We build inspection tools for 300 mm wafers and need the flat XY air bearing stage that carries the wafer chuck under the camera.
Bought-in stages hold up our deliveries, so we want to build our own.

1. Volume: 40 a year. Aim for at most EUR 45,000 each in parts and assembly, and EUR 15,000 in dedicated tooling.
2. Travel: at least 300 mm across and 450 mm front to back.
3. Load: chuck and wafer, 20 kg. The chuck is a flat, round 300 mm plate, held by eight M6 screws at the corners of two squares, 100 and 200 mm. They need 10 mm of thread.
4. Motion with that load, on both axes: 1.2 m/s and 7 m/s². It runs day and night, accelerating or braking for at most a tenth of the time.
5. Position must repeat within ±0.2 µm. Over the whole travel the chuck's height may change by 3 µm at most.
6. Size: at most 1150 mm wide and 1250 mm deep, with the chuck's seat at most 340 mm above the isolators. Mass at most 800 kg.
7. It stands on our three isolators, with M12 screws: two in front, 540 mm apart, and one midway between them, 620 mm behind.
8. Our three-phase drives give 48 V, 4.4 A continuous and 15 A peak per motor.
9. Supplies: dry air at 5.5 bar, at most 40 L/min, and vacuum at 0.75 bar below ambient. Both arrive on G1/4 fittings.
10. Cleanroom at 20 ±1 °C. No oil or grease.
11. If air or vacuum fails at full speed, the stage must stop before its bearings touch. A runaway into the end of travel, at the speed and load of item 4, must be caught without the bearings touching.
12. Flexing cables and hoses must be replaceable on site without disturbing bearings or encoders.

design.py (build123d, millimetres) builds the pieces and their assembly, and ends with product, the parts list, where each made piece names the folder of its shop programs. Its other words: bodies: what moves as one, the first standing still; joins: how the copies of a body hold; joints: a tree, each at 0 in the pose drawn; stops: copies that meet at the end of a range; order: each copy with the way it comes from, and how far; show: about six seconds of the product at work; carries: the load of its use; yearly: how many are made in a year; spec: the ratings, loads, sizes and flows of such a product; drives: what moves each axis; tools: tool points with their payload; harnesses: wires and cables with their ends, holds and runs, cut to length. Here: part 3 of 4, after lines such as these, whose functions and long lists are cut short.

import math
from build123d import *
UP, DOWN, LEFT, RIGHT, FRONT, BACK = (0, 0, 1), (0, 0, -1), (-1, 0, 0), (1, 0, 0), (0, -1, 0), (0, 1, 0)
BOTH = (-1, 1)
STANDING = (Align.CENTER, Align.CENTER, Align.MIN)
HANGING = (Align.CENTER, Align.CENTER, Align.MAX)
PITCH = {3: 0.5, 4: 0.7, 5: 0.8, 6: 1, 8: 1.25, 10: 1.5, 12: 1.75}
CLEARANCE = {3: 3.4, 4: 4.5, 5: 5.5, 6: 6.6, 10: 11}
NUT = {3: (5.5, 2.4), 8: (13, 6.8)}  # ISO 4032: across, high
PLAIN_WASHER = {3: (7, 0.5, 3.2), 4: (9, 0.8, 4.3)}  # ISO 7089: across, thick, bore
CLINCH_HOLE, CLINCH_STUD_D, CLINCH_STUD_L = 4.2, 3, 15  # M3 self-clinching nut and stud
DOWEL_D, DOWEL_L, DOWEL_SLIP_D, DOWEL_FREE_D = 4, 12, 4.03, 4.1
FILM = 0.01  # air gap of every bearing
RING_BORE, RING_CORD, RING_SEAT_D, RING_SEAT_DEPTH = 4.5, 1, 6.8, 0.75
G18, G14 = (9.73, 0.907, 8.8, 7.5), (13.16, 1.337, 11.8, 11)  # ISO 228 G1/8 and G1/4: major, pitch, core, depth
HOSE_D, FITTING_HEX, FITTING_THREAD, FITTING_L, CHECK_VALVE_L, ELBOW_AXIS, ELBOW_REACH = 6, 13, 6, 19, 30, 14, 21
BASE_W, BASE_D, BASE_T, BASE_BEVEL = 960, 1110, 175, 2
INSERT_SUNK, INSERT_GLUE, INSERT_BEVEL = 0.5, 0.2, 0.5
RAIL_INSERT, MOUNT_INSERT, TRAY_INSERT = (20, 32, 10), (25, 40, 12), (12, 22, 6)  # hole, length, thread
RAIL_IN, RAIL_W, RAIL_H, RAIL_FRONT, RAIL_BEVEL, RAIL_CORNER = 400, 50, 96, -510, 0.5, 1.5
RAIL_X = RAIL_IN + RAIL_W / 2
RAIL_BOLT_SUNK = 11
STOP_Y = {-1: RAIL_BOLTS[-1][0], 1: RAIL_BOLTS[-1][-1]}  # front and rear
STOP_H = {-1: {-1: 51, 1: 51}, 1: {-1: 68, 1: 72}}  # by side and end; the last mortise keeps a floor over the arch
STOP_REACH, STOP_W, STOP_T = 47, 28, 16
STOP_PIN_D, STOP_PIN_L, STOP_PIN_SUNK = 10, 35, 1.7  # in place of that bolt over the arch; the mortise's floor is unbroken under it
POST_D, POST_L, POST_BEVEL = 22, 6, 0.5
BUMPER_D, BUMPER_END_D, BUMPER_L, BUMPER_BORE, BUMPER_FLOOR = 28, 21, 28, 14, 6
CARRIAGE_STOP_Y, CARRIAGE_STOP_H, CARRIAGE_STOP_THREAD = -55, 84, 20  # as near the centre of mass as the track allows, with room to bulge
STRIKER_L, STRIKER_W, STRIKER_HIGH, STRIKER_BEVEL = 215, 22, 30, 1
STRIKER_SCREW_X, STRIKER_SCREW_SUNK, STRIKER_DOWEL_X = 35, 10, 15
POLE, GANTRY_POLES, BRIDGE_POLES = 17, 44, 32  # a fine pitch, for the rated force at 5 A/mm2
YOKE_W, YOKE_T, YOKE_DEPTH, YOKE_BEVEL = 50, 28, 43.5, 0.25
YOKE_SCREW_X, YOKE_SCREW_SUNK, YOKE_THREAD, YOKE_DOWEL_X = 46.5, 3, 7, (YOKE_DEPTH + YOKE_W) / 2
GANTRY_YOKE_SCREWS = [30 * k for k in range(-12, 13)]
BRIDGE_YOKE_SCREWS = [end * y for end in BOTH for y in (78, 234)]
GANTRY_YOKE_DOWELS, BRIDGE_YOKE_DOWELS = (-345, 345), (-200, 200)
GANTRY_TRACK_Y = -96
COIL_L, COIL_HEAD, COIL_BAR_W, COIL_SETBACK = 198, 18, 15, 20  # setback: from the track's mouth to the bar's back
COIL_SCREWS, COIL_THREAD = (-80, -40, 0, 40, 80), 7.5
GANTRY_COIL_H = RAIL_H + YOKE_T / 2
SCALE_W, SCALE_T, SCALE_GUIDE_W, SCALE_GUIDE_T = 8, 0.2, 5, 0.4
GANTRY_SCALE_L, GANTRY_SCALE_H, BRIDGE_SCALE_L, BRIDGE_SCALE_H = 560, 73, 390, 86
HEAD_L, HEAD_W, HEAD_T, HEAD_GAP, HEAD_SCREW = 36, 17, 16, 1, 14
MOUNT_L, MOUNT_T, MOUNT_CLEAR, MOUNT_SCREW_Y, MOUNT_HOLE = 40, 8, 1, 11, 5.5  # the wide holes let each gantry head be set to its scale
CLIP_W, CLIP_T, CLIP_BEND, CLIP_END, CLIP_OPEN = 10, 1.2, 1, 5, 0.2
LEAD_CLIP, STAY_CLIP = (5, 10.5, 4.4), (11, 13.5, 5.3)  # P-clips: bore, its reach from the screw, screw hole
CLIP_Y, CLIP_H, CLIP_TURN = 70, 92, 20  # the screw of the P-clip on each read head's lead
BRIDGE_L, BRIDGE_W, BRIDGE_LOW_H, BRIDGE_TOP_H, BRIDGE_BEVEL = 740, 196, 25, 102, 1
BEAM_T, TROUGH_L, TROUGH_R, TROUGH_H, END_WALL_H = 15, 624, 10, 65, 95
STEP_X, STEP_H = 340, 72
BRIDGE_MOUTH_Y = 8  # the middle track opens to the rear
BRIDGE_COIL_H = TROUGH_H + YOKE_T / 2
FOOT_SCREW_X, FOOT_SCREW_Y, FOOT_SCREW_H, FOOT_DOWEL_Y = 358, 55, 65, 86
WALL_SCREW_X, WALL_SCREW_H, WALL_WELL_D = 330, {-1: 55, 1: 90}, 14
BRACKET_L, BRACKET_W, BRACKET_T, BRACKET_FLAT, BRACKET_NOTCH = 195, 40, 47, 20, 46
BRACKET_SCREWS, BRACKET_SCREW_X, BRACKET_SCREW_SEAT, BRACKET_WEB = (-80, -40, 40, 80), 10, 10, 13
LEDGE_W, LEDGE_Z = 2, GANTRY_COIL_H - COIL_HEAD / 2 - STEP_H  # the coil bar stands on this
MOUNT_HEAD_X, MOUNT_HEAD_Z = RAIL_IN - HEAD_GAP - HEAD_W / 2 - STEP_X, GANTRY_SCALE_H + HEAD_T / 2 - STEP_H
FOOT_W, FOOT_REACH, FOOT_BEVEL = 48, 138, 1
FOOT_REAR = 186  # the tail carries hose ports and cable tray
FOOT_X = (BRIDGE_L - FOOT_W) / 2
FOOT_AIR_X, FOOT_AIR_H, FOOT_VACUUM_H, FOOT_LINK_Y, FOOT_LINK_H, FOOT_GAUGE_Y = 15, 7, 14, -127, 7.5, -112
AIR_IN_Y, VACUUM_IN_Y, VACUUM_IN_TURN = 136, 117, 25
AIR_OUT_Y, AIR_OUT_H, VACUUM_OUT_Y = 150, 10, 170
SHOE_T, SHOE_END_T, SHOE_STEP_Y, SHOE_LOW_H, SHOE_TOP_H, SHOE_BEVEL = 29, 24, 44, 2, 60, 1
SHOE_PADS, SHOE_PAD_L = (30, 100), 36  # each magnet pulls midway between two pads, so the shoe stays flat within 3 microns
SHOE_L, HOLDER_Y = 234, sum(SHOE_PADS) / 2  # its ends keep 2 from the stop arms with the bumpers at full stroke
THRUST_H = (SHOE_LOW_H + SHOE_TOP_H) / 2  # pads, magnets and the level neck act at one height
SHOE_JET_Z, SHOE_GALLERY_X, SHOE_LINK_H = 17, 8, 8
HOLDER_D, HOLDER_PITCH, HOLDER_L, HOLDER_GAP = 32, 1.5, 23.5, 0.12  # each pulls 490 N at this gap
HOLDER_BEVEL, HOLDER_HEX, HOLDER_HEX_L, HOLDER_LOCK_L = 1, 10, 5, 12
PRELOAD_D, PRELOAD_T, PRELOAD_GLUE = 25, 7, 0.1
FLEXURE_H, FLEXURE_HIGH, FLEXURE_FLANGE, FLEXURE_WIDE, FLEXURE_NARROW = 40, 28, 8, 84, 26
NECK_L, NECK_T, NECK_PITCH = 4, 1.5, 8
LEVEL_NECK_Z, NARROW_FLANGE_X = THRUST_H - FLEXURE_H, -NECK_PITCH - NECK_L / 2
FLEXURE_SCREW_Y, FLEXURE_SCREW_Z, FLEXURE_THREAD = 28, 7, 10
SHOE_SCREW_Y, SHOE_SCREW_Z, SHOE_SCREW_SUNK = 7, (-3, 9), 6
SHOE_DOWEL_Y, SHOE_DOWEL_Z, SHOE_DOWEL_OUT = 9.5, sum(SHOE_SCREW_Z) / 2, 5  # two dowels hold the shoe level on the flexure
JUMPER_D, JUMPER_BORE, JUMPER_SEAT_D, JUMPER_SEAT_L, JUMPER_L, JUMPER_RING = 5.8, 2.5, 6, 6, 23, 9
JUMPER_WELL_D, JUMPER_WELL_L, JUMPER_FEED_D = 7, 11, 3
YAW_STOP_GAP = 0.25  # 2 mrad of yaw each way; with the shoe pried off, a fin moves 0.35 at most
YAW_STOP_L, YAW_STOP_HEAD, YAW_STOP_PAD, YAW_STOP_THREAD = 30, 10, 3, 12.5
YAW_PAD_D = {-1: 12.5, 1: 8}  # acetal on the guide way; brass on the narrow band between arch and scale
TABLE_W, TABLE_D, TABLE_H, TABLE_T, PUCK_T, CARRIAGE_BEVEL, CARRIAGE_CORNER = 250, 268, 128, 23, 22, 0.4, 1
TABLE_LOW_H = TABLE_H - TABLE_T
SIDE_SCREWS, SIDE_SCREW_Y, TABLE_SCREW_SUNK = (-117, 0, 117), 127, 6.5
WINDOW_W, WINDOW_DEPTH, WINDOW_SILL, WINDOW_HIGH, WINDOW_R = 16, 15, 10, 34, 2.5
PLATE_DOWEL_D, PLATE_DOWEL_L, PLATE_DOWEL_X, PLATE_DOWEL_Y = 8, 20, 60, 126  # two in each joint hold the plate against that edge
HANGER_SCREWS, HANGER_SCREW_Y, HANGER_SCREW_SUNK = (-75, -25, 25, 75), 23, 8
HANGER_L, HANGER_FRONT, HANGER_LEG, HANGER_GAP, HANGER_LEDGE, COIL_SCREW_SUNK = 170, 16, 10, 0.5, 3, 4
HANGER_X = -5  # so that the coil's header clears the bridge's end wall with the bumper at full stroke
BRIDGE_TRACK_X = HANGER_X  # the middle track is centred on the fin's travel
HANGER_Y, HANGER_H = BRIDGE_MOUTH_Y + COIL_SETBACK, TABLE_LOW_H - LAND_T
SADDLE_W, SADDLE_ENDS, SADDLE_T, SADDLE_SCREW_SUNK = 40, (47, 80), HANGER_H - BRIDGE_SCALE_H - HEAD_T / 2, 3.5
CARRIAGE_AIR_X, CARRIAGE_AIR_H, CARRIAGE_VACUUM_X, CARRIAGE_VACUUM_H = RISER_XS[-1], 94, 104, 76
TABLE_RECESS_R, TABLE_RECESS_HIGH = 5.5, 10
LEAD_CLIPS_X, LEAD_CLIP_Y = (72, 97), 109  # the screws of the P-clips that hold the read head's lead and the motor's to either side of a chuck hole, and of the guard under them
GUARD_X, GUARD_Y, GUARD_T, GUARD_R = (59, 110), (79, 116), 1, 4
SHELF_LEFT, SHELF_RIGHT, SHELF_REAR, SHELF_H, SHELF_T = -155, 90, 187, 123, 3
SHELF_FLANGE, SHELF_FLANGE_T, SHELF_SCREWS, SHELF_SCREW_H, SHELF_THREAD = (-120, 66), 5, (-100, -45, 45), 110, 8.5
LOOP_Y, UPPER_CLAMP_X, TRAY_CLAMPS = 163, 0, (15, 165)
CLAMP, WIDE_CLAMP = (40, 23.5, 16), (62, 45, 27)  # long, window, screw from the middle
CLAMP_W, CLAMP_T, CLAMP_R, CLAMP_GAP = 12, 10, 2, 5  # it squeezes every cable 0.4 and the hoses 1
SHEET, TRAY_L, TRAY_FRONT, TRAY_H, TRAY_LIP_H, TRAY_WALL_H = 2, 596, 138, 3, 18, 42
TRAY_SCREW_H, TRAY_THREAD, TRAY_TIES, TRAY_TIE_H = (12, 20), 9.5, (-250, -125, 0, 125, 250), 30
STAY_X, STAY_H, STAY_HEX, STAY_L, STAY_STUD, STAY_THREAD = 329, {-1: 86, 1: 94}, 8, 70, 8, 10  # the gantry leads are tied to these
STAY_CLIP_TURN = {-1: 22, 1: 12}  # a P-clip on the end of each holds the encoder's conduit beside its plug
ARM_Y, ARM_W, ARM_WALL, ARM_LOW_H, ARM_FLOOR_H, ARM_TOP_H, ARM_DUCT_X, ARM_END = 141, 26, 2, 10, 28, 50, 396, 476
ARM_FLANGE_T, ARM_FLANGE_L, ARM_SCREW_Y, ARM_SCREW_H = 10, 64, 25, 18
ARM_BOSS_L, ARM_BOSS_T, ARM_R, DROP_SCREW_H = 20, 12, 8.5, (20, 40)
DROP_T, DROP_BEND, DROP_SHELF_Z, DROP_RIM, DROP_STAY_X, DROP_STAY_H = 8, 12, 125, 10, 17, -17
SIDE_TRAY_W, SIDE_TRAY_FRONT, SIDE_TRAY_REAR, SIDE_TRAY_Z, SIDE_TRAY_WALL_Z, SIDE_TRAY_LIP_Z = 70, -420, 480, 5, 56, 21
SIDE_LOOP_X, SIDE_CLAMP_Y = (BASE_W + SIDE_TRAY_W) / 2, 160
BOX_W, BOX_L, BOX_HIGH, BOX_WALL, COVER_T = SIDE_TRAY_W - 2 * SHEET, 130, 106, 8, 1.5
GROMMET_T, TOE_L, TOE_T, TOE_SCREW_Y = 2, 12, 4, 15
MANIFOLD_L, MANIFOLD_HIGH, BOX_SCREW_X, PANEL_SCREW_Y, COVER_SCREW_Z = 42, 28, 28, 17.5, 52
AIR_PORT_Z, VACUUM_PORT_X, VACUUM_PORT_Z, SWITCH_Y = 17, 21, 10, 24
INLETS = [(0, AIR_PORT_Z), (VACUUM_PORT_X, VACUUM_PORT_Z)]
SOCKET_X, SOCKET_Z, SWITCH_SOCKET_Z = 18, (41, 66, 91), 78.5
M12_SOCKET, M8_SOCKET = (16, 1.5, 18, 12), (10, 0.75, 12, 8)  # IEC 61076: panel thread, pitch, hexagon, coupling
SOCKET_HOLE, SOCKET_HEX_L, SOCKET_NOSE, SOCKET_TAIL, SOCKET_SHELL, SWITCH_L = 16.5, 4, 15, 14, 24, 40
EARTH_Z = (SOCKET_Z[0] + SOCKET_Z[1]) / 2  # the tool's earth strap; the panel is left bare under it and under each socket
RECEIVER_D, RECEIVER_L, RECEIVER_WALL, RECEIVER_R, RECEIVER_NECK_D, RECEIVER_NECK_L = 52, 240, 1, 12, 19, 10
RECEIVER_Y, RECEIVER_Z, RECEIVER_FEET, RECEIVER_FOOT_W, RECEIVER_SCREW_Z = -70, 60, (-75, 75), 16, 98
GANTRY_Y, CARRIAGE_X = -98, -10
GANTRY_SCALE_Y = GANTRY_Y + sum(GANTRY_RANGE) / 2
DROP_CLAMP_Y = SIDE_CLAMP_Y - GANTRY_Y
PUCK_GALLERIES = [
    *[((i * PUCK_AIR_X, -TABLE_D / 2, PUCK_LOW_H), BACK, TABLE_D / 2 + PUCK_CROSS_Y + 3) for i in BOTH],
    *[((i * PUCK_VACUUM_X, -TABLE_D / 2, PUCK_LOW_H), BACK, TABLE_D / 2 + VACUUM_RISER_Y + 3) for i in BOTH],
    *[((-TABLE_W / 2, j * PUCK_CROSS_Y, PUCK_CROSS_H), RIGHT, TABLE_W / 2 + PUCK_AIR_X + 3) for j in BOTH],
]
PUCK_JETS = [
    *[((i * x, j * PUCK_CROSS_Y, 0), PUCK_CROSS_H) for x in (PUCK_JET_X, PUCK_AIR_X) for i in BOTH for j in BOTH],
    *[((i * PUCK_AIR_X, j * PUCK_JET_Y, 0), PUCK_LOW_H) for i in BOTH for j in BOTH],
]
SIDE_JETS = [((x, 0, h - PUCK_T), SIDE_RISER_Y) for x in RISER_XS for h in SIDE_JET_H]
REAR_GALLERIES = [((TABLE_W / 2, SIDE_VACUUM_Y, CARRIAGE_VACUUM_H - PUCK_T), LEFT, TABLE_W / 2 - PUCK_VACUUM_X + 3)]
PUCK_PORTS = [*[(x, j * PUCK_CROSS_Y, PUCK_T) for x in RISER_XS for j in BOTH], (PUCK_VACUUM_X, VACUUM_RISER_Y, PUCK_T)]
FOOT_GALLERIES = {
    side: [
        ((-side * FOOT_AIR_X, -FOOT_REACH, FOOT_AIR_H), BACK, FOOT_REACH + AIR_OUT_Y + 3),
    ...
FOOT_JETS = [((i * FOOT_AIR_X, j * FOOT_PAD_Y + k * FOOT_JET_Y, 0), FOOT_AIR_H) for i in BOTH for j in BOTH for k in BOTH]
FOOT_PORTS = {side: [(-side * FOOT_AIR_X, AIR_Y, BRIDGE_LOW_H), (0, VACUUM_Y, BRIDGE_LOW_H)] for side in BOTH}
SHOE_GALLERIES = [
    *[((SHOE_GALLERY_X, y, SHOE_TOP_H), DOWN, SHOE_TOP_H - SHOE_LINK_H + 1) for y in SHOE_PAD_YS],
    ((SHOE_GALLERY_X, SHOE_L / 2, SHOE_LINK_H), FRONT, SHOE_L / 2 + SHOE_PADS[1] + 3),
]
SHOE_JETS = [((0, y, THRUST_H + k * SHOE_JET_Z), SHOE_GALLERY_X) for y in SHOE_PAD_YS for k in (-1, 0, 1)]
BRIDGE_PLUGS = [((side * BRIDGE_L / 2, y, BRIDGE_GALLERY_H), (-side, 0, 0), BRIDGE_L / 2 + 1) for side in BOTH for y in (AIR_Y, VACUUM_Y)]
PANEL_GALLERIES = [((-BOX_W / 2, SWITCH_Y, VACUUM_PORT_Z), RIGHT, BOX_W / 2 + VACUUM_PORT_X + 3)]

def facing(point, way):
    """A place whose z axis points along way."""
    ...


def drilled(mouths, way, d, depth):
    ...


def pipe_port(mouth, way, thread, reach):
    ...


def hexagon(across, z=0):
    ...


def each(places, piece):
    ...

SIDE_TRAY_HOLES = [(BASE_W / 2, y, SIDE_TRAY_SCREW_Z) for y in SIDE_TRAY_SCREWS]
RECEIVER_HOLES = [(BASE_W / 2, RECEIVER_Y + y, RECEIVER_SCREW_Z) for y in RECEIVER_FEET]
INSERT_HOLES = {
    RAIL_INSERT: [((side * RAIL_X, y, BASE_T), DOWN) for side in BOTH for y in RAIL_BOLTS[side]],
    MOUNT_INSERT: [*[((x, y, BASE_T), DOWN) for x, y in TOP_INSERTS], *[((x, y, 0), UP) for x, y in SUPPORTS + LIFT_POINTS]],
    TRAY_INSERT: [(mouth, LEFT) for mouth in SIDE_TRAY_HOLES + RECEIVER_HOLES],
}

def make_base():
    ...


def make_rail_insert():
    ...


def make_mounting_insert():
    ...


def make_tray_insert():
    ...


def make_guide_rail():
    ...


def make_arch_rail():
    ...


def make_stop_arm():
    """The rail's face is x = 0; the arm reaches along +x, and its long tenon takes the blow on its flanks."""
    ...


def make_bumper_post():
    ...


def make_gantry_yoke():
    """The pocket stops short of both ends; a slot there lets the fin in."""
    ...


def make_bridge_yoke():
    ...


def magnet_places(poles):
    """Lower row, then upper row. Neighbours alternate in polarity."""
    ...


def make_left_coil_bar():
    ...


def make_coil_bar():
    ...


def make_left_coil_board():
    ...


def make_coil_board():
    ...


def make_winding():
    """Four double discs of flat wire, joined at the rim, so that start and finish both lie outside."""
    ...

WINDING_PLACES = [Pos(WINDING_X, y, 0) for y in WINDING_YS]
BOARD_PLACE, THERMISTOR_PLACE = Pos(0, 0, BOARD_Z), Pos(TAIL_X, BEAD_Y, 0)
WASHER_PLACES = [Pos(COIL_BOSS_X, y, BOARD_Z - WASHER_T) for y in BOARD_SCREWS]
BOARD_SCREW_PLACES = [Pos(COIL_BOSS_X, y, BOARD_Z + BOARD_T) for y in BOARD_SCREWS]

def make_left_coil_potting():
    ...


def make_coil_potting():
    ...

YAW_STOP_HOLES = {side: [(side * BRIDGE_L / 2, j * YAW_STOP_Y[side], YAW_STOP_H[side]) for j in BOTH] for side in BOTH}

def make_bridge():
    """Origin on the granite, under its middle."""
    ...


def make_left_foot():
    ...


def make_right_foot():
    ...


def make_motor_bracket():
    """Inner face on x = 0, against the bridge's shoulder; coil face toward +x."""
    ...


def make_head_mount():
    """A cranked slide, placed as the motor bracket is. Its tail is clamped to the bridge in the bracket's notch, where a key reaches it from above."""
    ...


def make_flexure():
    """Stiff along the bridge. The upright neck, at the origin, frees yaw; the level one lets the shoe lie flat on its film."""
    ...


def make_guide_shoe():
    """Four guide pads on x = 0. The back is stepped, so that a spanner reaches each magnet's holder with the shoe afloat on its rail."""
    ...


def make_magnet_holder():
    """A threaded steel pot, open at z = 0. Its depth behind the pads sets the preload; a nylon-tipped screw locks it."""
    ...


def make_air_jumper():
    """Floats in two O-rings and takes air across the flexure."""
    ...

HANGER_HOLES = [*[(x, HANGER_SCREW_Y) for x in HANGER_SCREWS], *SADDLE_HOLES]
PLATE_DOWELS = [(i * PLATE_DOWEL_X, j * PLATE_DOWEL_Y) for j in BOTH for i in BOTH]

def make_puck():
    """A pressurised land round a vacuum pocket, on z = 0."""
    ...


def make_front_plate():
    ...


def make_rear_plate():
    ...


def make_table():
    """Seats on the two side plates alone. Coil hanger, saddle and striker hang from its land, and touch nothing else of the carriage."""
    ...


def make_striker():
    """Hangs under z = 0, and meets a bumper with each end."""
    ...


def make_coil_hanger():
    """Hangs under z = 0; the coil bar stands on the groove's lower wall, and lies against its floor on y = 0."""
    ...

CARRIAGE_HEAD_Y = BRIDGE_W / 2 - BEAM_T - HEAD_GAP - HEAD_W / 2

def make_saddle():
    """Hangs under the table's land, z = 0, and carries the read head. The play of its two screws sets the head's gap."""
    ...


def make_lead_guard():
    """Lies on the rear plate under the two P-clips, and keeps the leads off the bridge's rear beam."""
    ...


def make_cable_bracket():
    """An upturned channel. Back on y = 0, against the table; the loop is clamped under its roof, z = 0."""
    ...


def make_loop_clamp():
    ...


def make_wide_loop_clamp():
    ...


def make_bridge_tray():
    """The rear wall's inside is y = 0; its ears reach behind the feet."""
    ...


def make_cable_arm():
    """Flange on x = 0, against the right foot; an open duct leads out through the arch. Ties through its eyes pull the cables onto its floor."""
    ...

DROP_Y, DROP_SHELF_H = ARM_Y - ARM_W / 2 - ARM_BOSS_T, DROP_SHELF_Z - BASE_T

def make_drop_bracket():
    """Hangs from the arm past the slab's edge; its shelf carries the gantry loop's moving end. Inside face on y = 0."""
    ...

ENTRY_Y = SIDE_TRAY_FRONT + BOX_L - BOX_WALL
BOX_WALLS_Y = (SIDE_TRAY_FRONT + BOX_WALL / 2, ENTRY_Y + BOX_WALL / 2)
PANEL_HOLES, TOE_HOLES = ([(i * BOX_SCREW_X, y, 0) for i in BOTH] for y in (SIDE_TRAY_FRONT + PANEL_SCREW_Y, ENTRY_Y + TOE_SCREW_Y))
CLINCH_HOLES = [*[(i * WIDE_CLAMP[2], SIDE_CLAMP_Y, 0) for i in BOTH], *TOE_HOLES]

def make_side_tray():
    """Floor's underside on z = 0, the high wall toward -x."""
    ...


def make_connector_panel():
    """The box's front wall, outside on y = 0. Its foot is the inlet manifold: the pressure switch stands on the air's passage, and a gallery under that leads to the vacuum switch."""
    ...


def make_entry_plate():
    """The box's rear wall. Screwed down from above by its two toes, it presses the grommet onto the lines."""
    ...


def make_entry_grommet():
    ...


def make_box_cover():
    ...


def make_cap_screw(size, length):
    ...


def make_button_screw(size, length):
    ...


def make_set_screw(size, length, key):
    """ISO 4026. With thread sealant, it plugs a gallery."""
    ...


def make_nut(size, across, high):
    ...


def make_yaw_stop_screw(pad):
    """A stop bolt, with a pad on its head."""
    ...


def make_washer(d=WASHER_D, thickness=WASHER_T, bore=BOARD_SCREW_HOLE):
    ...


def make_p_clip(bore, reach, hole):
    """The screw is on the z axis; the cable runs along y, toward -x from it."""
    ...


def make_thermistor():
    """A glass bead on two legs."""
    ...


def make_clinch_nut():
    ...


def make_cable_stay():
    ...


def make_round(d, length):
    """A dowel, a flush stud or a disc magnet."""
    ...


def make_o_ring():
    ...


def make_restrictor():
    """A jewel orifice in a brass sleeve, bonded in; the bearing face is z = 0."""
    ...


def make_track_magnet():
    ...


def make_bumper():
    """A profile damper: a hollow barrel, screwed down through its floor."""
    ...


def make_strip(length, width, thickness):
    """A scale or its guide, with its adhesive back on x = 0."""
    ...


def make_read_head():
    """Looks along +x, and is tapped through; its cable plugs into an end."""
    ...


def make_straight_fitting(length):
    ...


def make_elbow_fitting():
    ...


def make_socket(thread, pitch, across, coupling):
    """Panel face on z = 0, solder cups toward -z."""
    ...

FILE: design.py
def make_cable_socket(thread, pitch, across, coupling):
    """Panel face on z = 0. It comes on its cable, with the screen crimped all round in its shell, and goes through the panel from inside."""
    with BuildPart() as socket:
        extrude(hexagon(across, -BOX_WALL), -SOCKET_HEX_L)
        with Locations((0, 0, -BOX_WALL)):
            Cylinder(thread / 2, BOX_WALL + SOCKET_HEX_L + 1, align=STANDING)
        Cylinder(coupling / 2, SOCKET_NOSE, align=STANDING)
        Cylinder(coupling / 2 + 1, SOCKET_SHELL, align=HANGING)
        drilled([(0, 0, SOCKET_NOSE)], DOWN, coupling - 2.5, 9)
    return socket.part


def make_air_receiver():
    """Along y, with a port in each end. Two bands round it end in feet on the slab's flank."""
    flank, screw, shell = BASE_W / 2 - SIDE_LOOP_X, RECEIVER_SCREW_Z - RECEIVER_Z, RECEIVER_L - 2 * RECEIVER_NECK_L
    with BuildPart() as receiver:
        Cylinder(RECEIVER_D / 2, shell, rotation=(90, 0, 0))
        fillet(receiver.edges().filter_by(GeomType.CIRCLE), RECEIVER_R)
        offset(amount=-RECEIVER_WALL, mode=Mode.SUBTRACT)
        for j in BOTH:
            with Locations(facing((0, j * shell / 2, 0), (0, j, 0))):
                Cylinder(RECEIVER_NECK_D / 2, RECEIVER_NECK_L, align=STANDING)
            pipe_port((0, j * RECEIVER_L / 2, 0), (0, -j, 0), G18, 2 * RECEIVER_NECK_L)
        for y in RECEIVER_FEET:
            with BuildSketch(Plane.XZ.offset(y)):
                Circle(RECEIVER_D / 2 + RECEIVER_WALL)
                with Locations((flank, 0)):
                    Rectangle(-flank, 2 * SHEET, align=Align.MIN)
                    Rectangle(SHEET, screw + RECEIVER_FOOT_W / 2, align=Align.MIN)
                Circle(RECEIVER_D / 2, mode=Mode.SUBTRACT)
            extrude(amount=RECEIVER_FOOT_W / 2, both=True)
        drilled([(flank, y, screw) for y in RECEIVER_FEET], RIGHT, CLEARANCE[6], SHEET)
    return receiver.part


def make_pressure_switch():
    with BuildPart() as switch:
        extrude(hexagon(14), 7)
        with Locations((0, 0, 7)):
            Cylinder(8, SWITCH_L - 7, align=STANDING)
        Cylinder(G18[0] / 2, FITTING_THREAD, align=HANGING)
        drilled([(0, 0, -FITTING_THREAD)], UP, 3, FITTING_THREAD)
    return switch.part


# ---- Places

GRANITE = Pos(0, 0, BASE_T)
GANTRY = Pos(FILM, GANTRY_Y, BASE_T + FILM)
CARRIAGE = Pos(CARRIAGE_X, GANTRY_Y, BASE_T + FILM)
OUTWARD = {-1: Rot(0, 0, 180), 1: Rot(0, 0, 0)}  # turns a piece's +x away from the middle
FORWARD, REARWARD = Rot(0, 0, -90), Rot(0, 0, 90)

STOPS = [(GRANITE * Pos(side * RAIL_IN, STOP_Y[end], STOP_H[side][end]) * OUTWARD[-side], side * end) for end in BOTH for side in BOTH]
POSTS = [stop * facing((STOP_REACH, way * STOP_T / 2, 0), (0, way, 0)) for stop, way in STOPS]
TRACKS = [GRANITE * Pos(side * RAIL_IN, GANTRY_TRACK_Y, RAIL_H) * OUTWARD[side] for side in BOTH]
TRACKS.append(GANTRY * Pos(BRIDGE_TRACK_X, BRIDGE_MOUTH_Y, TROUGH_H) * FORWARD)
TRACK_POLES = (GANTRY_POLES, GANTRY_POLES, BRIDGE_POLES)
TRACK_SCREWS = (GANTRY_YOKE_SCREWS, GANTRY_YOKE_SCREWS, BRIDGE_YOKE_SCREWS)
TRACK_DOWELS = (GANTRY_YOKE_DOWELS, GANTRY_YOKE_DOWELS, BRIDGE_YOKE_DOWELS)

SCALES = [GRANITE * Pos(side * RAIL_IN, GANTRY_SCALE_Y, GANTRY_SCALE_H) * OUTWARD[side] for side in BOTH]
SCALES.append(GANTRY * Pos(0, BRIDGE_W / 2 - BEAM_T, BRIDGE_SCALE_H) * REARWARD)
ENDS = [GANTRY * OUTWARD[side] for side in BOTH]
COILS = [end * Pos(RAIL_IN - COIL_SETBACK, 0, GANTRY_COIL_H) for end in ENDS]
COILS.append(CARRIAGE * Pos(HANGER_X, HANGER_Y, BRIDGE_COIL_H) * FORWARD)
BRACKETS = [end * Pos(STEP_X, 0, STEP_H) for end in ENDS]
MOUNT_HOLES = [bracket * Pos(BRACKET_SCREW_X, j * MOUNT_SCREW_Y, MOUNT_T) for bracket in BRACKETS for j in BOTH]
HEADS = [bracket * Pos(MOUNT_HEAD_X, 0, MOUNT_HEAD_Z - HEAD_T / 2) for bracket in BRACKETS]
HEADS.append(CARRIAGE * Pos(0, CARRIAGE_HEAD_Y, BRIDGE_SCALE_H) * REARWARD)
HEAD_GRIPS = (MOUNT_T, MOUNT_T, SADDLE_T - SADDLE_SCREW_SUNK)
FEET = {side: GANTRY * Pos(side * FOOT_X, 0, 0) for side in BOTH}
SHOE = GANTRY * Pos(-RAIL_IN, 0, 0)
HOLDERS = [SHOE * facing((HOLDER_GAP, j * HOLDER_Y, THRUST_H), RIGHT) for j in BOTH]
FLEXURE = SHOE * Pos(SHOE_T + FLEXURE_FLANGE - NARROW_FLANGE_X, 0, FLEXURE_H)
JUMPER = GANTRY * facing(((SHOE_T - JUMPER_WELL_L - RAIL_IN - BRIDGE_L / 2) / 2, SHOE_PADS[0], SHOE_LINK_H), RIGHT)
YAW_STOPS = [GANTRY * facing(mouth, (side, 0, 0)) for side in BOTH for mouth in YAW_STOP_HOLES[side]]
YAW_STOP_HEADS = [stop * Pos(0, 0, RAIL_IN - BRIDGE_L / 2 - YAW_STOP_GAP - YAW_STOP_HEAD) for stop in YAW_STOPS]
CARRIAGE_STOPS = [GANTRY * facing((side * TROUGH_L / 2, CARRIAGE_STOP_Y, CARRIAGE_STOP_H), (-side, 0, 0)) for side in BOTH]
SIDES = {j: CARRIAGE * Pos(0, j * BRIDGE_W / 2, PUCK_T) * OUTWARD[j] for j in BOTH}
TABLE, STRIKER = CARRIAGE * Pos(0, 0, TABLE_LOW_H), CARRIAGE * Pos(0, CARRIAGE_STOP_Y, HANGER_H)
SHELF = CARRIAGE * Pos(0, TABLE_D / 2, SHELF_H)
ARM = GANTRY * Pos(BRIDGE_L / 2, ARM_Y, 0)
DROP = GANTRY * Pos(SIDE_LOOP_X, DROP_Y, 0)
STAYS = [*[GANTRY * facing((side * STAY_X, BRIDGE_W / 2 - FILM, STAY_H[side]), BACK) for side in BOTH], DROP * facing((DROP_STAY_X, 0, DROP_STAY_H), BACK)]
STAY_CLIPS = [Location(Plane((stay * Pos(0, 0, STAY_L)).position, DOWN, BACK)) * Rot(0, 0, -side * STAY_CLIP_TURN[side]) for side, stay in zip(BOTH, STAYS)]
SIDE_TRAY = Pos(SIDE_LOOP_X, 0, SIDE_TRAY_Z)
PANEL = SIDE_TRAY * Pos(0, SIDE_TRAY_FRONT, SHEET)
CLAMPS = [CARRIAGE * Pos(UPPER_CLAMP_X, LOOP_Y, SHELF_H) * Rot(180, 0, 90), *[GANTRY * Pos(x, LOOP_Y, TRAY_H + SHEET) * REARWARD for x in TRAY_CLAMPS]]
WIDE_CLAMPS = [GANTRY * Pos(SIDE_LOOP_X, DROP_CLAMP_Y, DROP_SHELF_H), SIDE_TRAY * Pos(0, SIDE_CLAMP_Y, SHEET)]
CLAMP_HOLES = [[clamp * Pos(i * sizes[2], 0, 0) for i in BOTH] for clamps, sizes in ((CLAMPS, CLAMP), (WIDE_CLAMPS, WIDE_CLAMP)) for clamp in clamps]
STUD_HOLES, CLAMP_SCREW_HOLES = CLAMP_HOLES[1] + CLAMP_HOLES[2], CLAMP_HOLES[0] + CLAMP_HOLES[3] + CLAMP_HOLES[4]
ON_WASHER = Pos(0, 0, CLAMP_T + PLAIN_WASHER[3][1])
CLIPS = [GANTRY * Location(Plane((side * (STEP_X + BRACKET_W + LEDGE_W), CLIP_Y, CLIP_H), UP, (side, 0, 0))) * Rot(0, 0, side * CLIP_TURN) for side in BOTH]
CLIPS += [TABLE * Pos(x, LEAD_CLIP_Y, TABLE_RECESS_HIGH) * Rot(0, 180, 0) for x in LEAD_CLIPS_X]
ENTRY = SIDE_TRAY * Pos(0, ENTRY_Y, SHEET)
MOTOR_SOCKETS, ENCODER_SOCKETS = ([PANEL * Location(Plane((i * SOCKET_X, 0, z), UP, FRONT)) for z in SOCKET_Z] for i in BOTH)
SWITCH_SOCKET, EARTH = (PANEL * facing((0, 0, z), FRONT) for z in (SWITCH_SOCKET_Z, EARTH_Z))
RECEIVER = Pos(SIDE_LOOP_X, RECEIVER_Y, RECEIVER_Z)
# Air first, then vacuum, of each pair. The first fitting is the check valve, and the last two are the receiver's.
SWITCHES = [PANEL * Pos(0, SWITCH_Y, MANIFOLD_HIGH), PANEL * facing((-VACUUM_PORT_X, MANIFOLD_L, VACUUM_PORT_Z), BACK)]
FITTINGS = [PANEL * facing((x, MANIFOLD_L, z), BACK) for x, z in INLETS]
FITTINGS += [FEET[1] * facing((-FOOT_W / 2, y, h), LEFT) for y, h in ((AIR_OUT_Y, AIR_OUT_H), (VACUUM_OUT_Y, FOOT_VACUUM_H))]
FITTINGS += [RECEIVER * facing((0, j * RECEIVER_L / 2, 0), (0, j, 0)) for j in BOTH]
ELBOWS = [FEET[1] * Pos(-FOOT_AIR_X, AIR_IN_Y, BRIDGE_LOW_H), FEET[1] * Pos(0, VACUUM_IN_Y, BRIDGE_LOW_H) * Rot(0, 0, VACUUM_IN_TURN)]
ELBOWS += [CARRIAGE * Location(Plane((x, TABLE_D / 2, h), LEFT, BACK)) for x, h in ((CARRIAGE_AIR_X, CARRIAGE_AIR_H), (CARRIAGE_VACUUM_X, CARRIAGE_VACUUM_H))]


def plugs_in(piece, rows):
    return [piece * facing(mouth, -Vector(way)) for mouth, way, length in rows]


def restrictors_in(piece, jets, way):
    return [piece * facing(mouth, way) for mouth, depth in jets]


def rings_in(piece, ports):
    return [piece * Pos(x, y, z - RING_SEAT_DEPTH / 2) for x, y, z in ports]


# Small parts that are spread over several pieces, by the piece that takes them
SPREAD = {
    "Plug": {
        "left": plugs_in(FEET[-1], FOOT_GALLERIES[-1]),
        "right": plugs_in(FEET[1], FOOT_GALLERIES[1]),
        "bridge": plugs_in(GANTRY, BRIDGE_PLUGS),
        "shoe": plugs_in(SHOE, SHOE_GALLERIES),
        "puck": plugs_in(CARRIAGE, PUCK_GALLERIES),
        "rear": plugs_in(SIDES[1], REAR_GALLERIES),
        "panel": plugs_in(PANEL, PANEL_GALLERIES),
    },
    "Restrictor": {
        "left": restrictors_in(FEET[-1], FOOT_JETS, UP),
        "right": restrictors_in(FEET[1], FOOT_JETS, UP),
        "shoe": restrictors_in(SHOE, SHOE_JETS, RIGHT),
        "puck": restrictors_in(CARRIAGE, PUCK_JETS, UP),
        "front": restrictors_in(SIDES[-1], SIDE_JETS, BACK),
        "rear": restrictors_in(SIDES[1], SIDE_JETS, BACK),
    },
    "O-ring": {
        "left": rings_in(FEET[-1], FOOT_PORTS[-1]),
        "right": rings_in(FEET[1], FOOT_PORTS[1]),
        "jumper": [JUMPER * Pos(0, 0, k * JUMPER_RING) for k in BOTH],
        "puck": rings_in(CARRIAGE, PUCK_PORTS),
    },
    "Track magnet": {n: [TRACKS[n] * place for place in magnet_places(TRACK_POLES[n])] for n in range(3)},
    "Yoke screw": {n: [TRACKS[n] * Pos(YOKE_SCREW_X, y, YOKE_T - YOKE_SCREW_SUNK) for y in TRACK_SCREWS[n]] for n in range(3)},
}


def spread(name, piece):
    return each(sum(SPREAD[name].values(), []), piece)


if __name__ == "__main__":
    assembly = Compound(children=[
        # Slab, rails and stops
        Location() * make_base(),  # Base-1
        *each([facing(*hole) * Pos(0, 0, INSERT_SUNK) for hole in INSERT_HOLES[RAIL_INSERT]], make_rail_insert()),  # Rail insert
        *each([facing(*hole) * Pos(0, 0, INSERT_SUNK) for hole in INSERT_HOLES[MOUNT_INSERT]], make_mounting_insert()),  # Mounting insert
        *each([facing(*hole) * Pos(0, 0, INSERT_SUNK) for hole in INSERT_HOLES[TRAY_INSERT]], make_tray_insert()),  # Tray insert
        GRANITE * Pos(-RAIL_X, 0, 0) * make_guide_rail(),  # Guide rail-1
        GRANITE * Pos(RAIL_X, 0, 0) * make_arch_rail(),  # Arch rail-1
        *each([Pos(mouth) * Pos(0, 0, RAIL_H - RAIL_BOLT_SUNK) for mouth, way in INSERT_HOLES[RAIL_INSERT]], make_cap_screw(10, 100)),  # Rail bolt
        *each([stop for stop, way in STOPS], make_stop_arm()),  # Stop arm
        GRANITE * Pos(RAIL_X, STOP_Y[1], RAIL_H - STOP_PIN_SUNK - STOP_PIN_L) * make_round(STOP_PIN_D, STOP_PIN_L),  # Stop pin-1
        *each(POSTS, make_bumper_post()),  # Bumper post
        *each([post * Pos(0, 0, POST_L) for post in POSTS], make_bumper()),  # Gantry bumper
        *each([post * Pos(0, 0, POST_L + BUMPER_FLOOR) for post in POSTS], make_cap_screw(6, 25)),  # Bumper screw
        # Motors: left, right, carriage
        *each(TRACKS[:2], make_gantry_yoke()),  # Gantry yoke
        TRACKS[2] * make_bridge_yoke(),  # Bridge yoke-1
        *spread("Track magnet", make_track_magnet()),  # Track magnet
        *spread("Yoke screw", make_cap_screw(3, 30)),  # Yoke screw
        *each([TRACKS[n] * Pos(YOKE_DOWEL_X, y, -DOWEL_L / 2) for n in range(3) for y in TRACK_DOWELS[n]], make_round(DOWEL_D, DOWEL_L)),  # Yoke dowel
        COILS[0] * make_left_coil_bar(),  # Left coil bar-1
        *each(COILS[1:], make_coil_bar()),  # Coil bar
        COILS[0] * make_left_coil_potting(),  # Left coil potting-1
        *each(COILS[1:], make_coil_potting()),  # Coil potting
        *each([coil * place for coil in COILS for place in WINDING_PLACES], make_winding()),  # Winding
        COILS[0] * BOARD_PLACE * make_left_coil_board(),  # Left coil board-1
        *each([coil * BOARD_PLACE for coil in COILS[1:]], make_coil_board()),  # Coil board
        *each([coil * THERMISTOR_PLACE for coil in COILS], make_thermistor()),  # Thermistor
        *each([coil * place for coil in COILS for place in WASHER_PLACES], make_washer()),  # Board washer
        *each([coil * place for coil in COILS for place in BOARD_SCREW_PLACES], make_button_screw(3, 8)),  # Board screw
        *each([coil * facing((-BRACKET_WEB, y, 0), LEFT) for coil in COILS[:2] for y in COIL_SCREWS], make_cap_screw(4, 20)),  # Gantry coil screw
        *each([COILS[2] * facing((COIL_SCREW_SUNK - HANGER_LEG, y, 0), LEFT) for y in COIL_SCREWS], make_cap_screw(4, 12)),  # Carriage coil screw
        # Encoders: left, right, carriage
        *each(SCALES[:2], make_strip(GANTRY_SCALE_L, SCALE_W, SCALE_T)),  # Gantry scale
        SCALES[2] * make_strip(BRIDGE_SCALE_L, SCALE_W, SCALE_T),  # Bridge scale-1
        *each([tape * Pos(0, 0, k * (SCALE_W + SCALE_GUIDE_W + 1) / 2) for tape in SCALES[:2] for k in BOTH], make_strip(GANTRY_SCALE_L, SCALE_GUIDE_W, SCALE_GUIDE_T)),  # Gantry scale guide
        *each([SCALES[2] * Pos(0, 0, k * (SCALE_W + SCALE_GUIDE_W + 1) / 2) for k in BOTH], make_strip(BRIDGE_SCALE_L, SCALE_GUIDE_W, SCALE_GUIDE_T)),  # Bridge scale guide
        *each(HEADS, make_read_head()),  # Read head
        *each([head * Pos(0, j * HEAD_SCREW, HEAD_T / 2 + grip) for head, grip in zip(HEADS, HEAD_GRIPS) for j in BOTH], make_cap_screw(3, 16)),  # Read head screw
        *each(BRACKETS, make_head_mount()),  # Head mount
        *each(MOUNT_HOLES, make_washer(*PLAIN_WASHER[4])),  # Head mount washer
        *each([hole * Pos(0, 0, PLAIN_WASHER[4][1]) for hole in MOUNT_HOLES], make_cap_screw(4, 16)),  # Head mount screw
        *each(CLIPS, make_p_clip(*LEAD_CLIP)),  # P-clip
        *each([clip * Pos(0, 0, 2 * CLIP_T + CLIP_OPEN) for clip in CLIPS], make_button_screw(4, 8)),  # Clip screw
        # Gantry
        GANTRY * make_bridge(),  # Bridge-1
        FEET[-1] * make_left_foot(),  # Left foot-1
        FEET[1] * make_right_foot(),  # Right foot-1
        *each([end * Pos(FOOT_SCREW_X, j * FOOT_SCREW_Y, FOOT_SCREW_H) for end in ENDS for j in BOTH], make_cap_screw(6, 50)),  # Foot screw
        *each([end * Pos(FOOT_SCREW_X, j * FOOT_DOWEL_Y, BRIDGE_LOW_H - DOWEL_L / 2) for end in ENDS for j in BOTH], make_round(DOWEL_D, DOWEL_L)),  # Foot dowel
        ENDS[0] * Pos(WALL_SCREW_X, 0, WALL_SCREW_H[-1]) * make_cap_screw(6, 40),  # Left wall screw-1
        ENDS[1] * Pos(WALL_SCREW_X, 0, WALL_SCREW_H[1]) * make_cap_screw(6, 75),  # Right wall screw-1
        *each(BRACKETS, make_motor_bracket()),  # Motor bracket
        *each([end * Pos(STEP_X + BRACKET_SCREW_X, y, STEP_H + BRACKET_SCREW_SEAT) for end in ENDS for y in BRACKET_SCREWS], make_cap_screw(6, 20)),  # Bracket screw
        FLEXURE * make_flexure(),  # Flexure-1
        *each([FLEXURE * facing((NECK_L / 2, j * FLEXURE_SCREW_Y, k * FLEXURE_SCREW_Z), LEFT) for j in BOTH for k in BOTH], make_cap_screw(5, 16)),  # Flexure screw
        SHOE * make_guide_shoe(),  # Guide shoe-1
        *each([SHOE * facing((SHOE_SCREW_SUNK, j * SHOE_SCREW_Y, FLEXURE_H + z), LEFT) for j in BOTH for z in SHOE_SCREW_Z], make_cap_screw(4, 30)),  # Shoe screw
        *each([SHOE * facing((SHOE_T + SHOE_DOWEL_OUT, j * SHOE_DOWEL_Y, FLEXURE_H + SHOE_DOWEL_Z), LEFT) for j in BOTH], make_round(DOWEL_D, DOWEL_L)),  # Shoe dowel
        *each(YAW_STOP_HEADS[:2], make_yaw_stop_screw(YAW_PAD_D[-1])),  # Yaw stop screw
        *each(YAW_STOP_HEADS[2:], make_yaw_stop_screw(YAW_PAD_D[1])),  # Right yaw stop screw
        *each(YAW_STOPS, make_nut(8, *NUT[8])),  # Yaw stop nut
        *each(HOLDERS, make_magnet_holder()),  # Magnet holder
        *each([holder * Pos(0, 0, PRELOAD_GLUE) for holder in HOLDERS], make_round(PRELOAD_D, PRELOAD_T)),  # Preload magnet
        *each([SHOE * Pos(SHOE_END_T / 2, j * HOLDER_Y, THRUST_H + HOLDER_D / 2 + HOLDER_LOCK_L) for j in BOTH], make_set_screw(5, HOLDER_LOCK_L, 2.5)),  # Holder lock screw
        JUMPER * make_air_jumper(),  # Air jumper-1
        *each(CARRIAGE_STOPS, make_bumper()),  # Carriage bumper
        *each([stop * Pos(0, 0, BUMPER_FLOOR) for stop in CARRIAGE_STOPS], make_cap_screw(6, 25)),  # Carriage bumper screw
        # Carriage
        CARRIAGE * make_puck(),  # Puck-1
        SIDES[-1] * make_front_plate(),  # Front plate-1
        SIDES[1] * make_rear_plate(),  # Rear plate-1
        TABLE * make_table(),  # Table-1
        *each([CARRIAGE * Pos(x, j * SIDE_SCREW_Y, PUCK_T + WINDOW_SILL) for j in BOTH for x in SIDE_SCREWS], make_cap_screw(5, 20)),  # Side plate screw
        *each([CARRIAGE * Pos(x, j * SIDE_SCREW_Y, TABLE_H - TABLE_SCREW_SUNK) for j in BOTH for x in SIDE_SCREWS], make_cap_screw(6, 30)),  # Table screw
        *each([CARRIAGE * Pos(x, y, h - PLATE_DOWEL_L / 2) for h in (PUCK_T, TABLE_LOW_H) for x, y in PLATE_DOWELS], make_round(PLATE_DOWEL_D, PLATE_DOWEL_L)),  # Plate dowel
        CARRIAGE * Pos(HANGER_X, HANGER_Y, HANGER_H) * make_coil_hanger(),  # Coil hanger-1
        CARRIAGE * Pos(0, 0, HANGER_H) * make_saddle(),  # Saddle-1
        *each([CARRIAGE * Pos(x, y, TABLE_H - HANGER_SCREW_SUNK) for x, y in HANGER_HOLES], make_cap_screw(5, 25)),  # Hanger screw
        STRIKER * make_striker(),  # Striker-1
        *each([STRIKER * facing((i * STRIKER_SCREW_X, 0, STRIKER_SCREW_SUNK - STRIKER_HIGH), DOWN) for i in BOTH], make_cap_screw(6, 30)),  # Striker screw
        *each([STRIKER * Pos(i * STRIKER_DOWEL_X, 0, -DOWEL_L / 2) for i in BOTH], make_round(DOWEL_D, DOWEL_L)),  # Striker dowel
        # Air parts
        *spread("Restrictor", make_restrictor()),  # Restrictor
        *spread("Plug", make_set_screw(5, 5, 2.5)),  # Plug
        *spread("O-ring", make_o_ring()),  # O-ring
        FITTINGS[0] * make_straight_fitting(CHECK_VALVE_L),  # Check valve-1
        *each(FITTINGS[1:], make_straight_fitting(FITTING_L)),  # Straight fitting
        *each(ELBOWS, make_elbow_fitting()),  # Elbow fitting
        SWITCHES[0] * make_pressure_switch(),  # Pressure switch-1
        SWITCHES[1] * make_pressure_switch(),  # Vacuum switch-1
        RECEIVER * make_air_receiver(),  # Air receiver-1
        *each([facing(mouth, RIGHT) * Pos(0, 0, SHEET) for mouth in RECEIVER_HOLES], make_button_screw(6, 12)),  # Receiver screw
        # Cable ways
        TABLE * make_lead_guard(),  # Lead guard-1

        *each([TABLE * Pos(x, LEAD_CLIP_Y, GUARD_T) for x in LEAD_CLIPS_X], make_button_screw(4, 10)),  # Guard screw
        SHELF * make_cable_bracket(),  # Cable bracket-1
        *each([SHELF * facing((x, SHELF_FLANGE_T, SHELF_SCREW_H - SHELF_H), BACK) for x in SHELF_SCREWS], make_cap_screw(4, 12)),  # Cable bracket screw
        GANTRY * Pos(0, FOOT_REAR, 0) * make_bridge_tray(),  # Bridge tray-1
        *each([FEET[side] * facing((side * FOOT_AIR_X, FOOT_REAR + SHEET, h), BACK) for side in BOTH for h in TRAY_SCREW_H], make_button_screw(4, 10)),  # Bridge tray screw
        *each(STAYS, make_cable_stay()),  # Cable stay
        *each(STAY_CLIPS, make_p_clip(*STAY_CLIP)),  # Stay clip
        *each([clip * Pos(0, 0, 2 * CLIP_T + CLIP_OPEN) for clip in STAY_CLIPS], make_button_screw(5, 10)),  # Stay clip screw
        ARM * make_cable_arm(),  # Cable arm-1
        *each([ARM * facing((ARM_FLANGE_T, j * ARM_SCREW_Y, ARM_SCREW_H), RIGHT) for j in BOTH], make_cap_screw(5, 20)),  # Cable arm screw
        DROP * make_drop_bracket(),  # Drop bracket-1
        *each([GANTRY * facing((ARM_END - ARM_BOSS_L / 2, DROP_Y - DROP_T, h), FRONT) for h in DROP_SCREW_H], make_cap_screw(4, 16)),  # Drop bracket screw
        SIDE_TRAY * make_side_tray(),  # Side tray-1
        *each([facing(mouth, RIGHT) * Pos(0, 0, SHEET) for mouth in SIDE_TRAY_HOLES], make_button_screw(6, 12)),  # Side tray screw
        *each(CLAMPS, make_loop_clamp()),  # Loop clamp
        *each(WIDE_CLAMPS, make_wide_loop_clamp()),  # Wide loop clamp
        *each([hole * Pos(0, 0, CLAMP_T) for holes in CLAMP_HOLES for hole in holes], make_washer(*PLAIN_WASHER[3])),  # Clamp washer
        *each([hole * ON_WASHER for hole in CLAMP_SCREW_HOLES], make_button_screw(3, 14)),  # Clamp screw
        *each([hole * ON_WASHER for hole in STUD_HOLES], make_nut(3, *NUT[3])),  # Clamp nut
        *each([hole * Pos(0, 0, -SHEET) for hole in STUD_HOLES], make_round(CLINCH_STUD_D, CLINCH_STUD_L)),  # Clinch stud
        *each([SIDE_TRAY * facing(hole, DOWN) for hole in CLINCH_HOLES], make_clinch_nut()),  # Clinch nut
        # Connector box
        PANEL * make_connector_panel(),  # Connector panel-1
        ENTRY * make_entry_plate(),  # Entry plate-1
        ENTRY * make_entry_grommet(),  # Entry grommet-1
        PANEL * make_box_cover(),  # Box cover-1
        *each([SIDE_TRAY * facing(hole, DOWN) for hole in PANEL_HOLES], make_button_screw(3, 8)),  # Box screw
        *each([SIDE_TRAY * Pos(x, y, SHEET + TOE_T) for x, y, z in TOE_HOLES], make_button_screw(3, 8)),  # Box screw
        *each([SIDE_TRAY * facing((0, y, SHEET + BOX_HIGH + COVER_T), UP) for y in BOX_WALLS_Y], make_button_screw(3, 6)),  # Cover screw
        *each([SIDE_TRAY * facing((BOX_W / 2 + COVER_T, y, SHEET + COVER_SCREW_Z), RIGHT) for y in BOX_WALLS_Y], make_button_screw(3, 6)),  # Cover screw
        *each(MOTOR_SOCKETS, make_cable_socket(*M12_SOCKET)),  # Motor socket
        *each(ENCODER_SOCKETS, make_cable_socket(*M12_SOCKET)),  # Encoder socket
        *each(MOTOR_SOCKETS + ENCODER_SOCKETS, make_nut(M12_SOCKET[0], M12_SOCKET[2] + 1, SOCKET_HEX_L)),  # Socket nut
        EARTH * make_washer(*PLAIN_WASHER[4]),  # Earth washer-1
        EARTH * Pos(0, 0, PLAIN_WASHER[4][1]) * make_button_screw(4, 10),  # Earth screw-1
        SWITCH_SOCKET * make_socket(*M8_SOCKET),  # Switch socket-1
    ])


# ---- The product


def named(name, first, last=None):
    """Copies 1 to first, or first to last."""
    return [f"{name}-{n}" for n in (range(first, last + 1) if last else range(1, first + 1))]


def within(name, *hosts):
    """The copies of a spread part that sit in these pieces."""
    owners = [host for host, places in SPREAD[name].items() for place in places]
    return [f"{name}-{n}" for n, host in enumerate(owners, 1) if host in hosts]


def put(copies, way=None, travel=40):
    copies = [copies] if isinstance(copies, str) else copies
    return {"put": copies, "from": way, "travel": travel} if way else {"put": copies}


def plugging(host, rows):
    """One step for the plugs of each face."""
    ways = [way for mouth, way, length in rows]
    return [put([plug for plug, w in zip(within("Plug", host), ways) if w == way], [-v for v in way], 10) for way in dict.fromkeys(ways)]


def thread(male, d, pitch, start, end):
    return {"male": male, "d": d, "pitch": pitch, "from": start, "to": end}


def stud(d, pitch, length):
    return [thread(True, d, pitch, (0, 0, 0), (0, 0, -length))]


def made(material, finish, *names):
    return {name: {"folder": name.lower().replace(" ", "_"), "material": material, "finish": finish} for name in names}


def screws(standard, *names):
    return {name: {"bought": standard, "finish": "stainless steel"} for name in names}


def point(place, x=0, y=0, z=0):
    return [round(v, 2) for v in (place * Pos(x, y, z)).position]


BLACK_ANODISED = "#303134 anodised aluminium"
STOP_BOLT = {"material": "bolt steel 23MnB4", "finish": "blackened steel", "grams": 20, "threads": stud(8, PITCH[8], YAW_STOP_L)}
CABLE_SOCKET = {"material": "brass", "finish": "nickel", "threads": [thread(True, *M12_SOCKET[:2], (0, 0, SOCKET_HEX_L + 1), (0, 0, 0))]}
PIECES = {
    **made("granite", "granite", "Base"),
    **made("stainless steel 303", "stainless steel", "Rail insert", "Mounting insert", "Tray insert", "Bumper post", "Air jumper"),
    **made("steel C45", "nickel", "Guide rail", "Arch rail"),
    **made("mild steel S235", "nickel", "Gantry yoke", "Bridge yoke"),
    **made("free-cutting steel 11SMnPb30", "nickel", "Magnet holder"),
    **made("stainless steel 17-4PH", "stainless steel", "Flexure"),
    **made("aluminium 7075-T6", BLACK_ANODISED, "Stop arm"),
    **made("aluminium 6061-T6", BLACK_ANODISED, "Bridge", "Left foot", "Right foot", "Motor bracket", "Head mount", "Guide shoe"),
    **made("aluminium 6061-T6", BLACK_ANODISED, "Puck", "Front plate", "Rear plate", "Table", "Coil hanger", "Saddle", "Striker"),
    **made("aluminium 6061-T6", BLACK_ANODISED, "Cable bracket", "Cable arm", "Connector panel", "Entry plate"),
    **made("aluminium 5052-H32", BLACK_ANODISED, "Bridge tray", "Lead guard"),
    **made("aluminium 5052-H32", "#dcdddf anodised aluminium", "Drop bracket", "Side tray", "Box cover"),
    **made("acetal (POM)", "black plastic", "Loop clamp", "Wide loop clamp"),
    **made("aluminium 6061-T6", "aluminium", "Left coil bar", "Coil bar"),
    **made("copper winding", "copper", "Winding"),
    **made("cast epoxy", "black plastic", "Left coil potting", "Coil potting"),
    **made("FR4", "white plastic", "Left coil board", "Coil board"),
    **made("rubber EPDM", "black rubber", "Entry grommet"),
    **screws("ISO4762 M10x100", "Rail bolt"),
    **screws("ISO4762 M6x75", "Right wall screw"),
    **screws("ISO4762 M6x50", "Foot screw"),
    **screws("ISO4762 M6x40", "Left wall screw"),
    **screws("ISO4762 M6x30", "Table screw", "Striker screw"),
    **screws("ISO4762 M6x25", "Bumper screw", "Carriage bumper screw"),
    **screws("ISO4762 M6x20", "Bracket screw"),
    **screws("ISO4762 M5x25", "Hanger screw"),
    **screws("ISO4762 M5x20", "Cable arm screw", "Side plate screw"),
    **screws("ISO4762 M5x16", "Flexure screw"),
    **screws("ISO4762 M4x30", "Shoe screw"),
    **screws("ISO4762 M4x20", "Gantry coil screw"),
    **screws("ISO4762 M4x16", "Head mount screw", "Drop bracket screw"),
    **screws("ISO4762 M4x12", "Carriage coil screw", "Cable bracket screw"),
    **screws("ISO4762 M3x30", "Yoke screw"),
    **screws("ISO4762 M3x16", "Read head screw"),
    **screws("ISO7380 M6x12", "Side tray screw", "Receiver screw"),
    **screws("ISO7380 M5x10", "Stay clip screw"),
    **screws("ISO7380 M4x10", "Bridge tray screw", "Guard screw", "Earth screw"),
    **screws("ISO7380 M4x8", "Clip screw"),
    **screws("ISO7380 M3x14", "Clamp screw"),
    **screws("ISO7380 M3x8", "Box screw", "Board screw"),
    **screws("ISO7380 M3x6", "Cover screw"),
    **screws("ISO4026 M5x5", "Plug"),
    **screws("ISO4032 M3", "Clamp nut"),
    **screws("ISO7089 M4", "Head mount washer", "Earth washer"),
    **screws("ISO7089 M3", "Clamp washer"),
    "Yaw stop screw": {"bought": "stop bolt M8 x 30, hexagon head with acetal pad 12.5, class 8.8", **STOP_BOLT},
    "Right yaw stop screw": {"bought": "stop bolt M8 x 30, hexagon head with brass pad 8, class 8.8", **STOP_BOLT},
    "Yaw stop nut": {"bought": "ISO4032 M8", "finish": "blackened steel"},
    "Board washer": {"bought": "brass spacer washer 3.2 x 6 x 1", "material": "brass", "finish": "brass", "grams": 0.17},
    "Holder lock screw": {"bought": "set screw M5 x 12 with nylon tip", "material": "stainless steel", "finish": "stainless steel", "grams": 1.3, "threads": stud(5, PITCH[5], HOLDER_LOCK_L)},
    "P-clip": {"bought": "nylon P-clip 5 mm, 10 wide, M4, black", "material": "pa6", "finish": "black plastic", "grams": 0.6, "flexible": True},
    "Stay clip": {"bought": "nylon P-clip 11 mm, 10 wide, M5, natural", "material": "pa6", "finish": "white plastic", "grams": 0.9, "flexible": True},
    "Thermistor": {"bought": "NTC thermistor 10k, glass bead 1.8 x 4, to 250 C", "material": "glass", "finish": "#b5651d plastic", "grams": 0.06},
    "Clinch nut": {"bought": "CLINCH M3"},
    "Clinch stud": {"bought": "STUD M3x15"},
    "Cable stay": {"bought": "male-female hexagon standoff M5 x 70 + 8, 8 across flats, steel", "material": "free-cutting steel 11SMnPb30", "finish": "nickel", "grams": 30, "threads": stud(5, PITCH[5], STAY_STUD)},
    **{f"{name} dowel": {"bought": "ISO2338 4x12"} for name in ("Yoke", "Foot", "Shoe", "Striker")},
    "Plate dowel": {"bought": "ISO2338 8x20"},
    "Stop pin": {"bought": "ISO2338 10x35"},
    "O-ring": {"bought": "ORING 4.5x1", "material": "rubber FKM"},
    "Preload magnet": {"bought": "MAGNET 25x7"},  # NdFeB N42
    "Track magnet": {"bought": "NdFeB block magnet N52M 42 x 15 x 4.5, epoxy coated", "material": "magnet NdFeB", "finish": "black paint", "grams": 21.3},
    "Restrictor": {"bought": "sapphire orifice insert 3 x 3, bore 0.1", "material": "brass", "finish": "brass", "grams": 0.14},
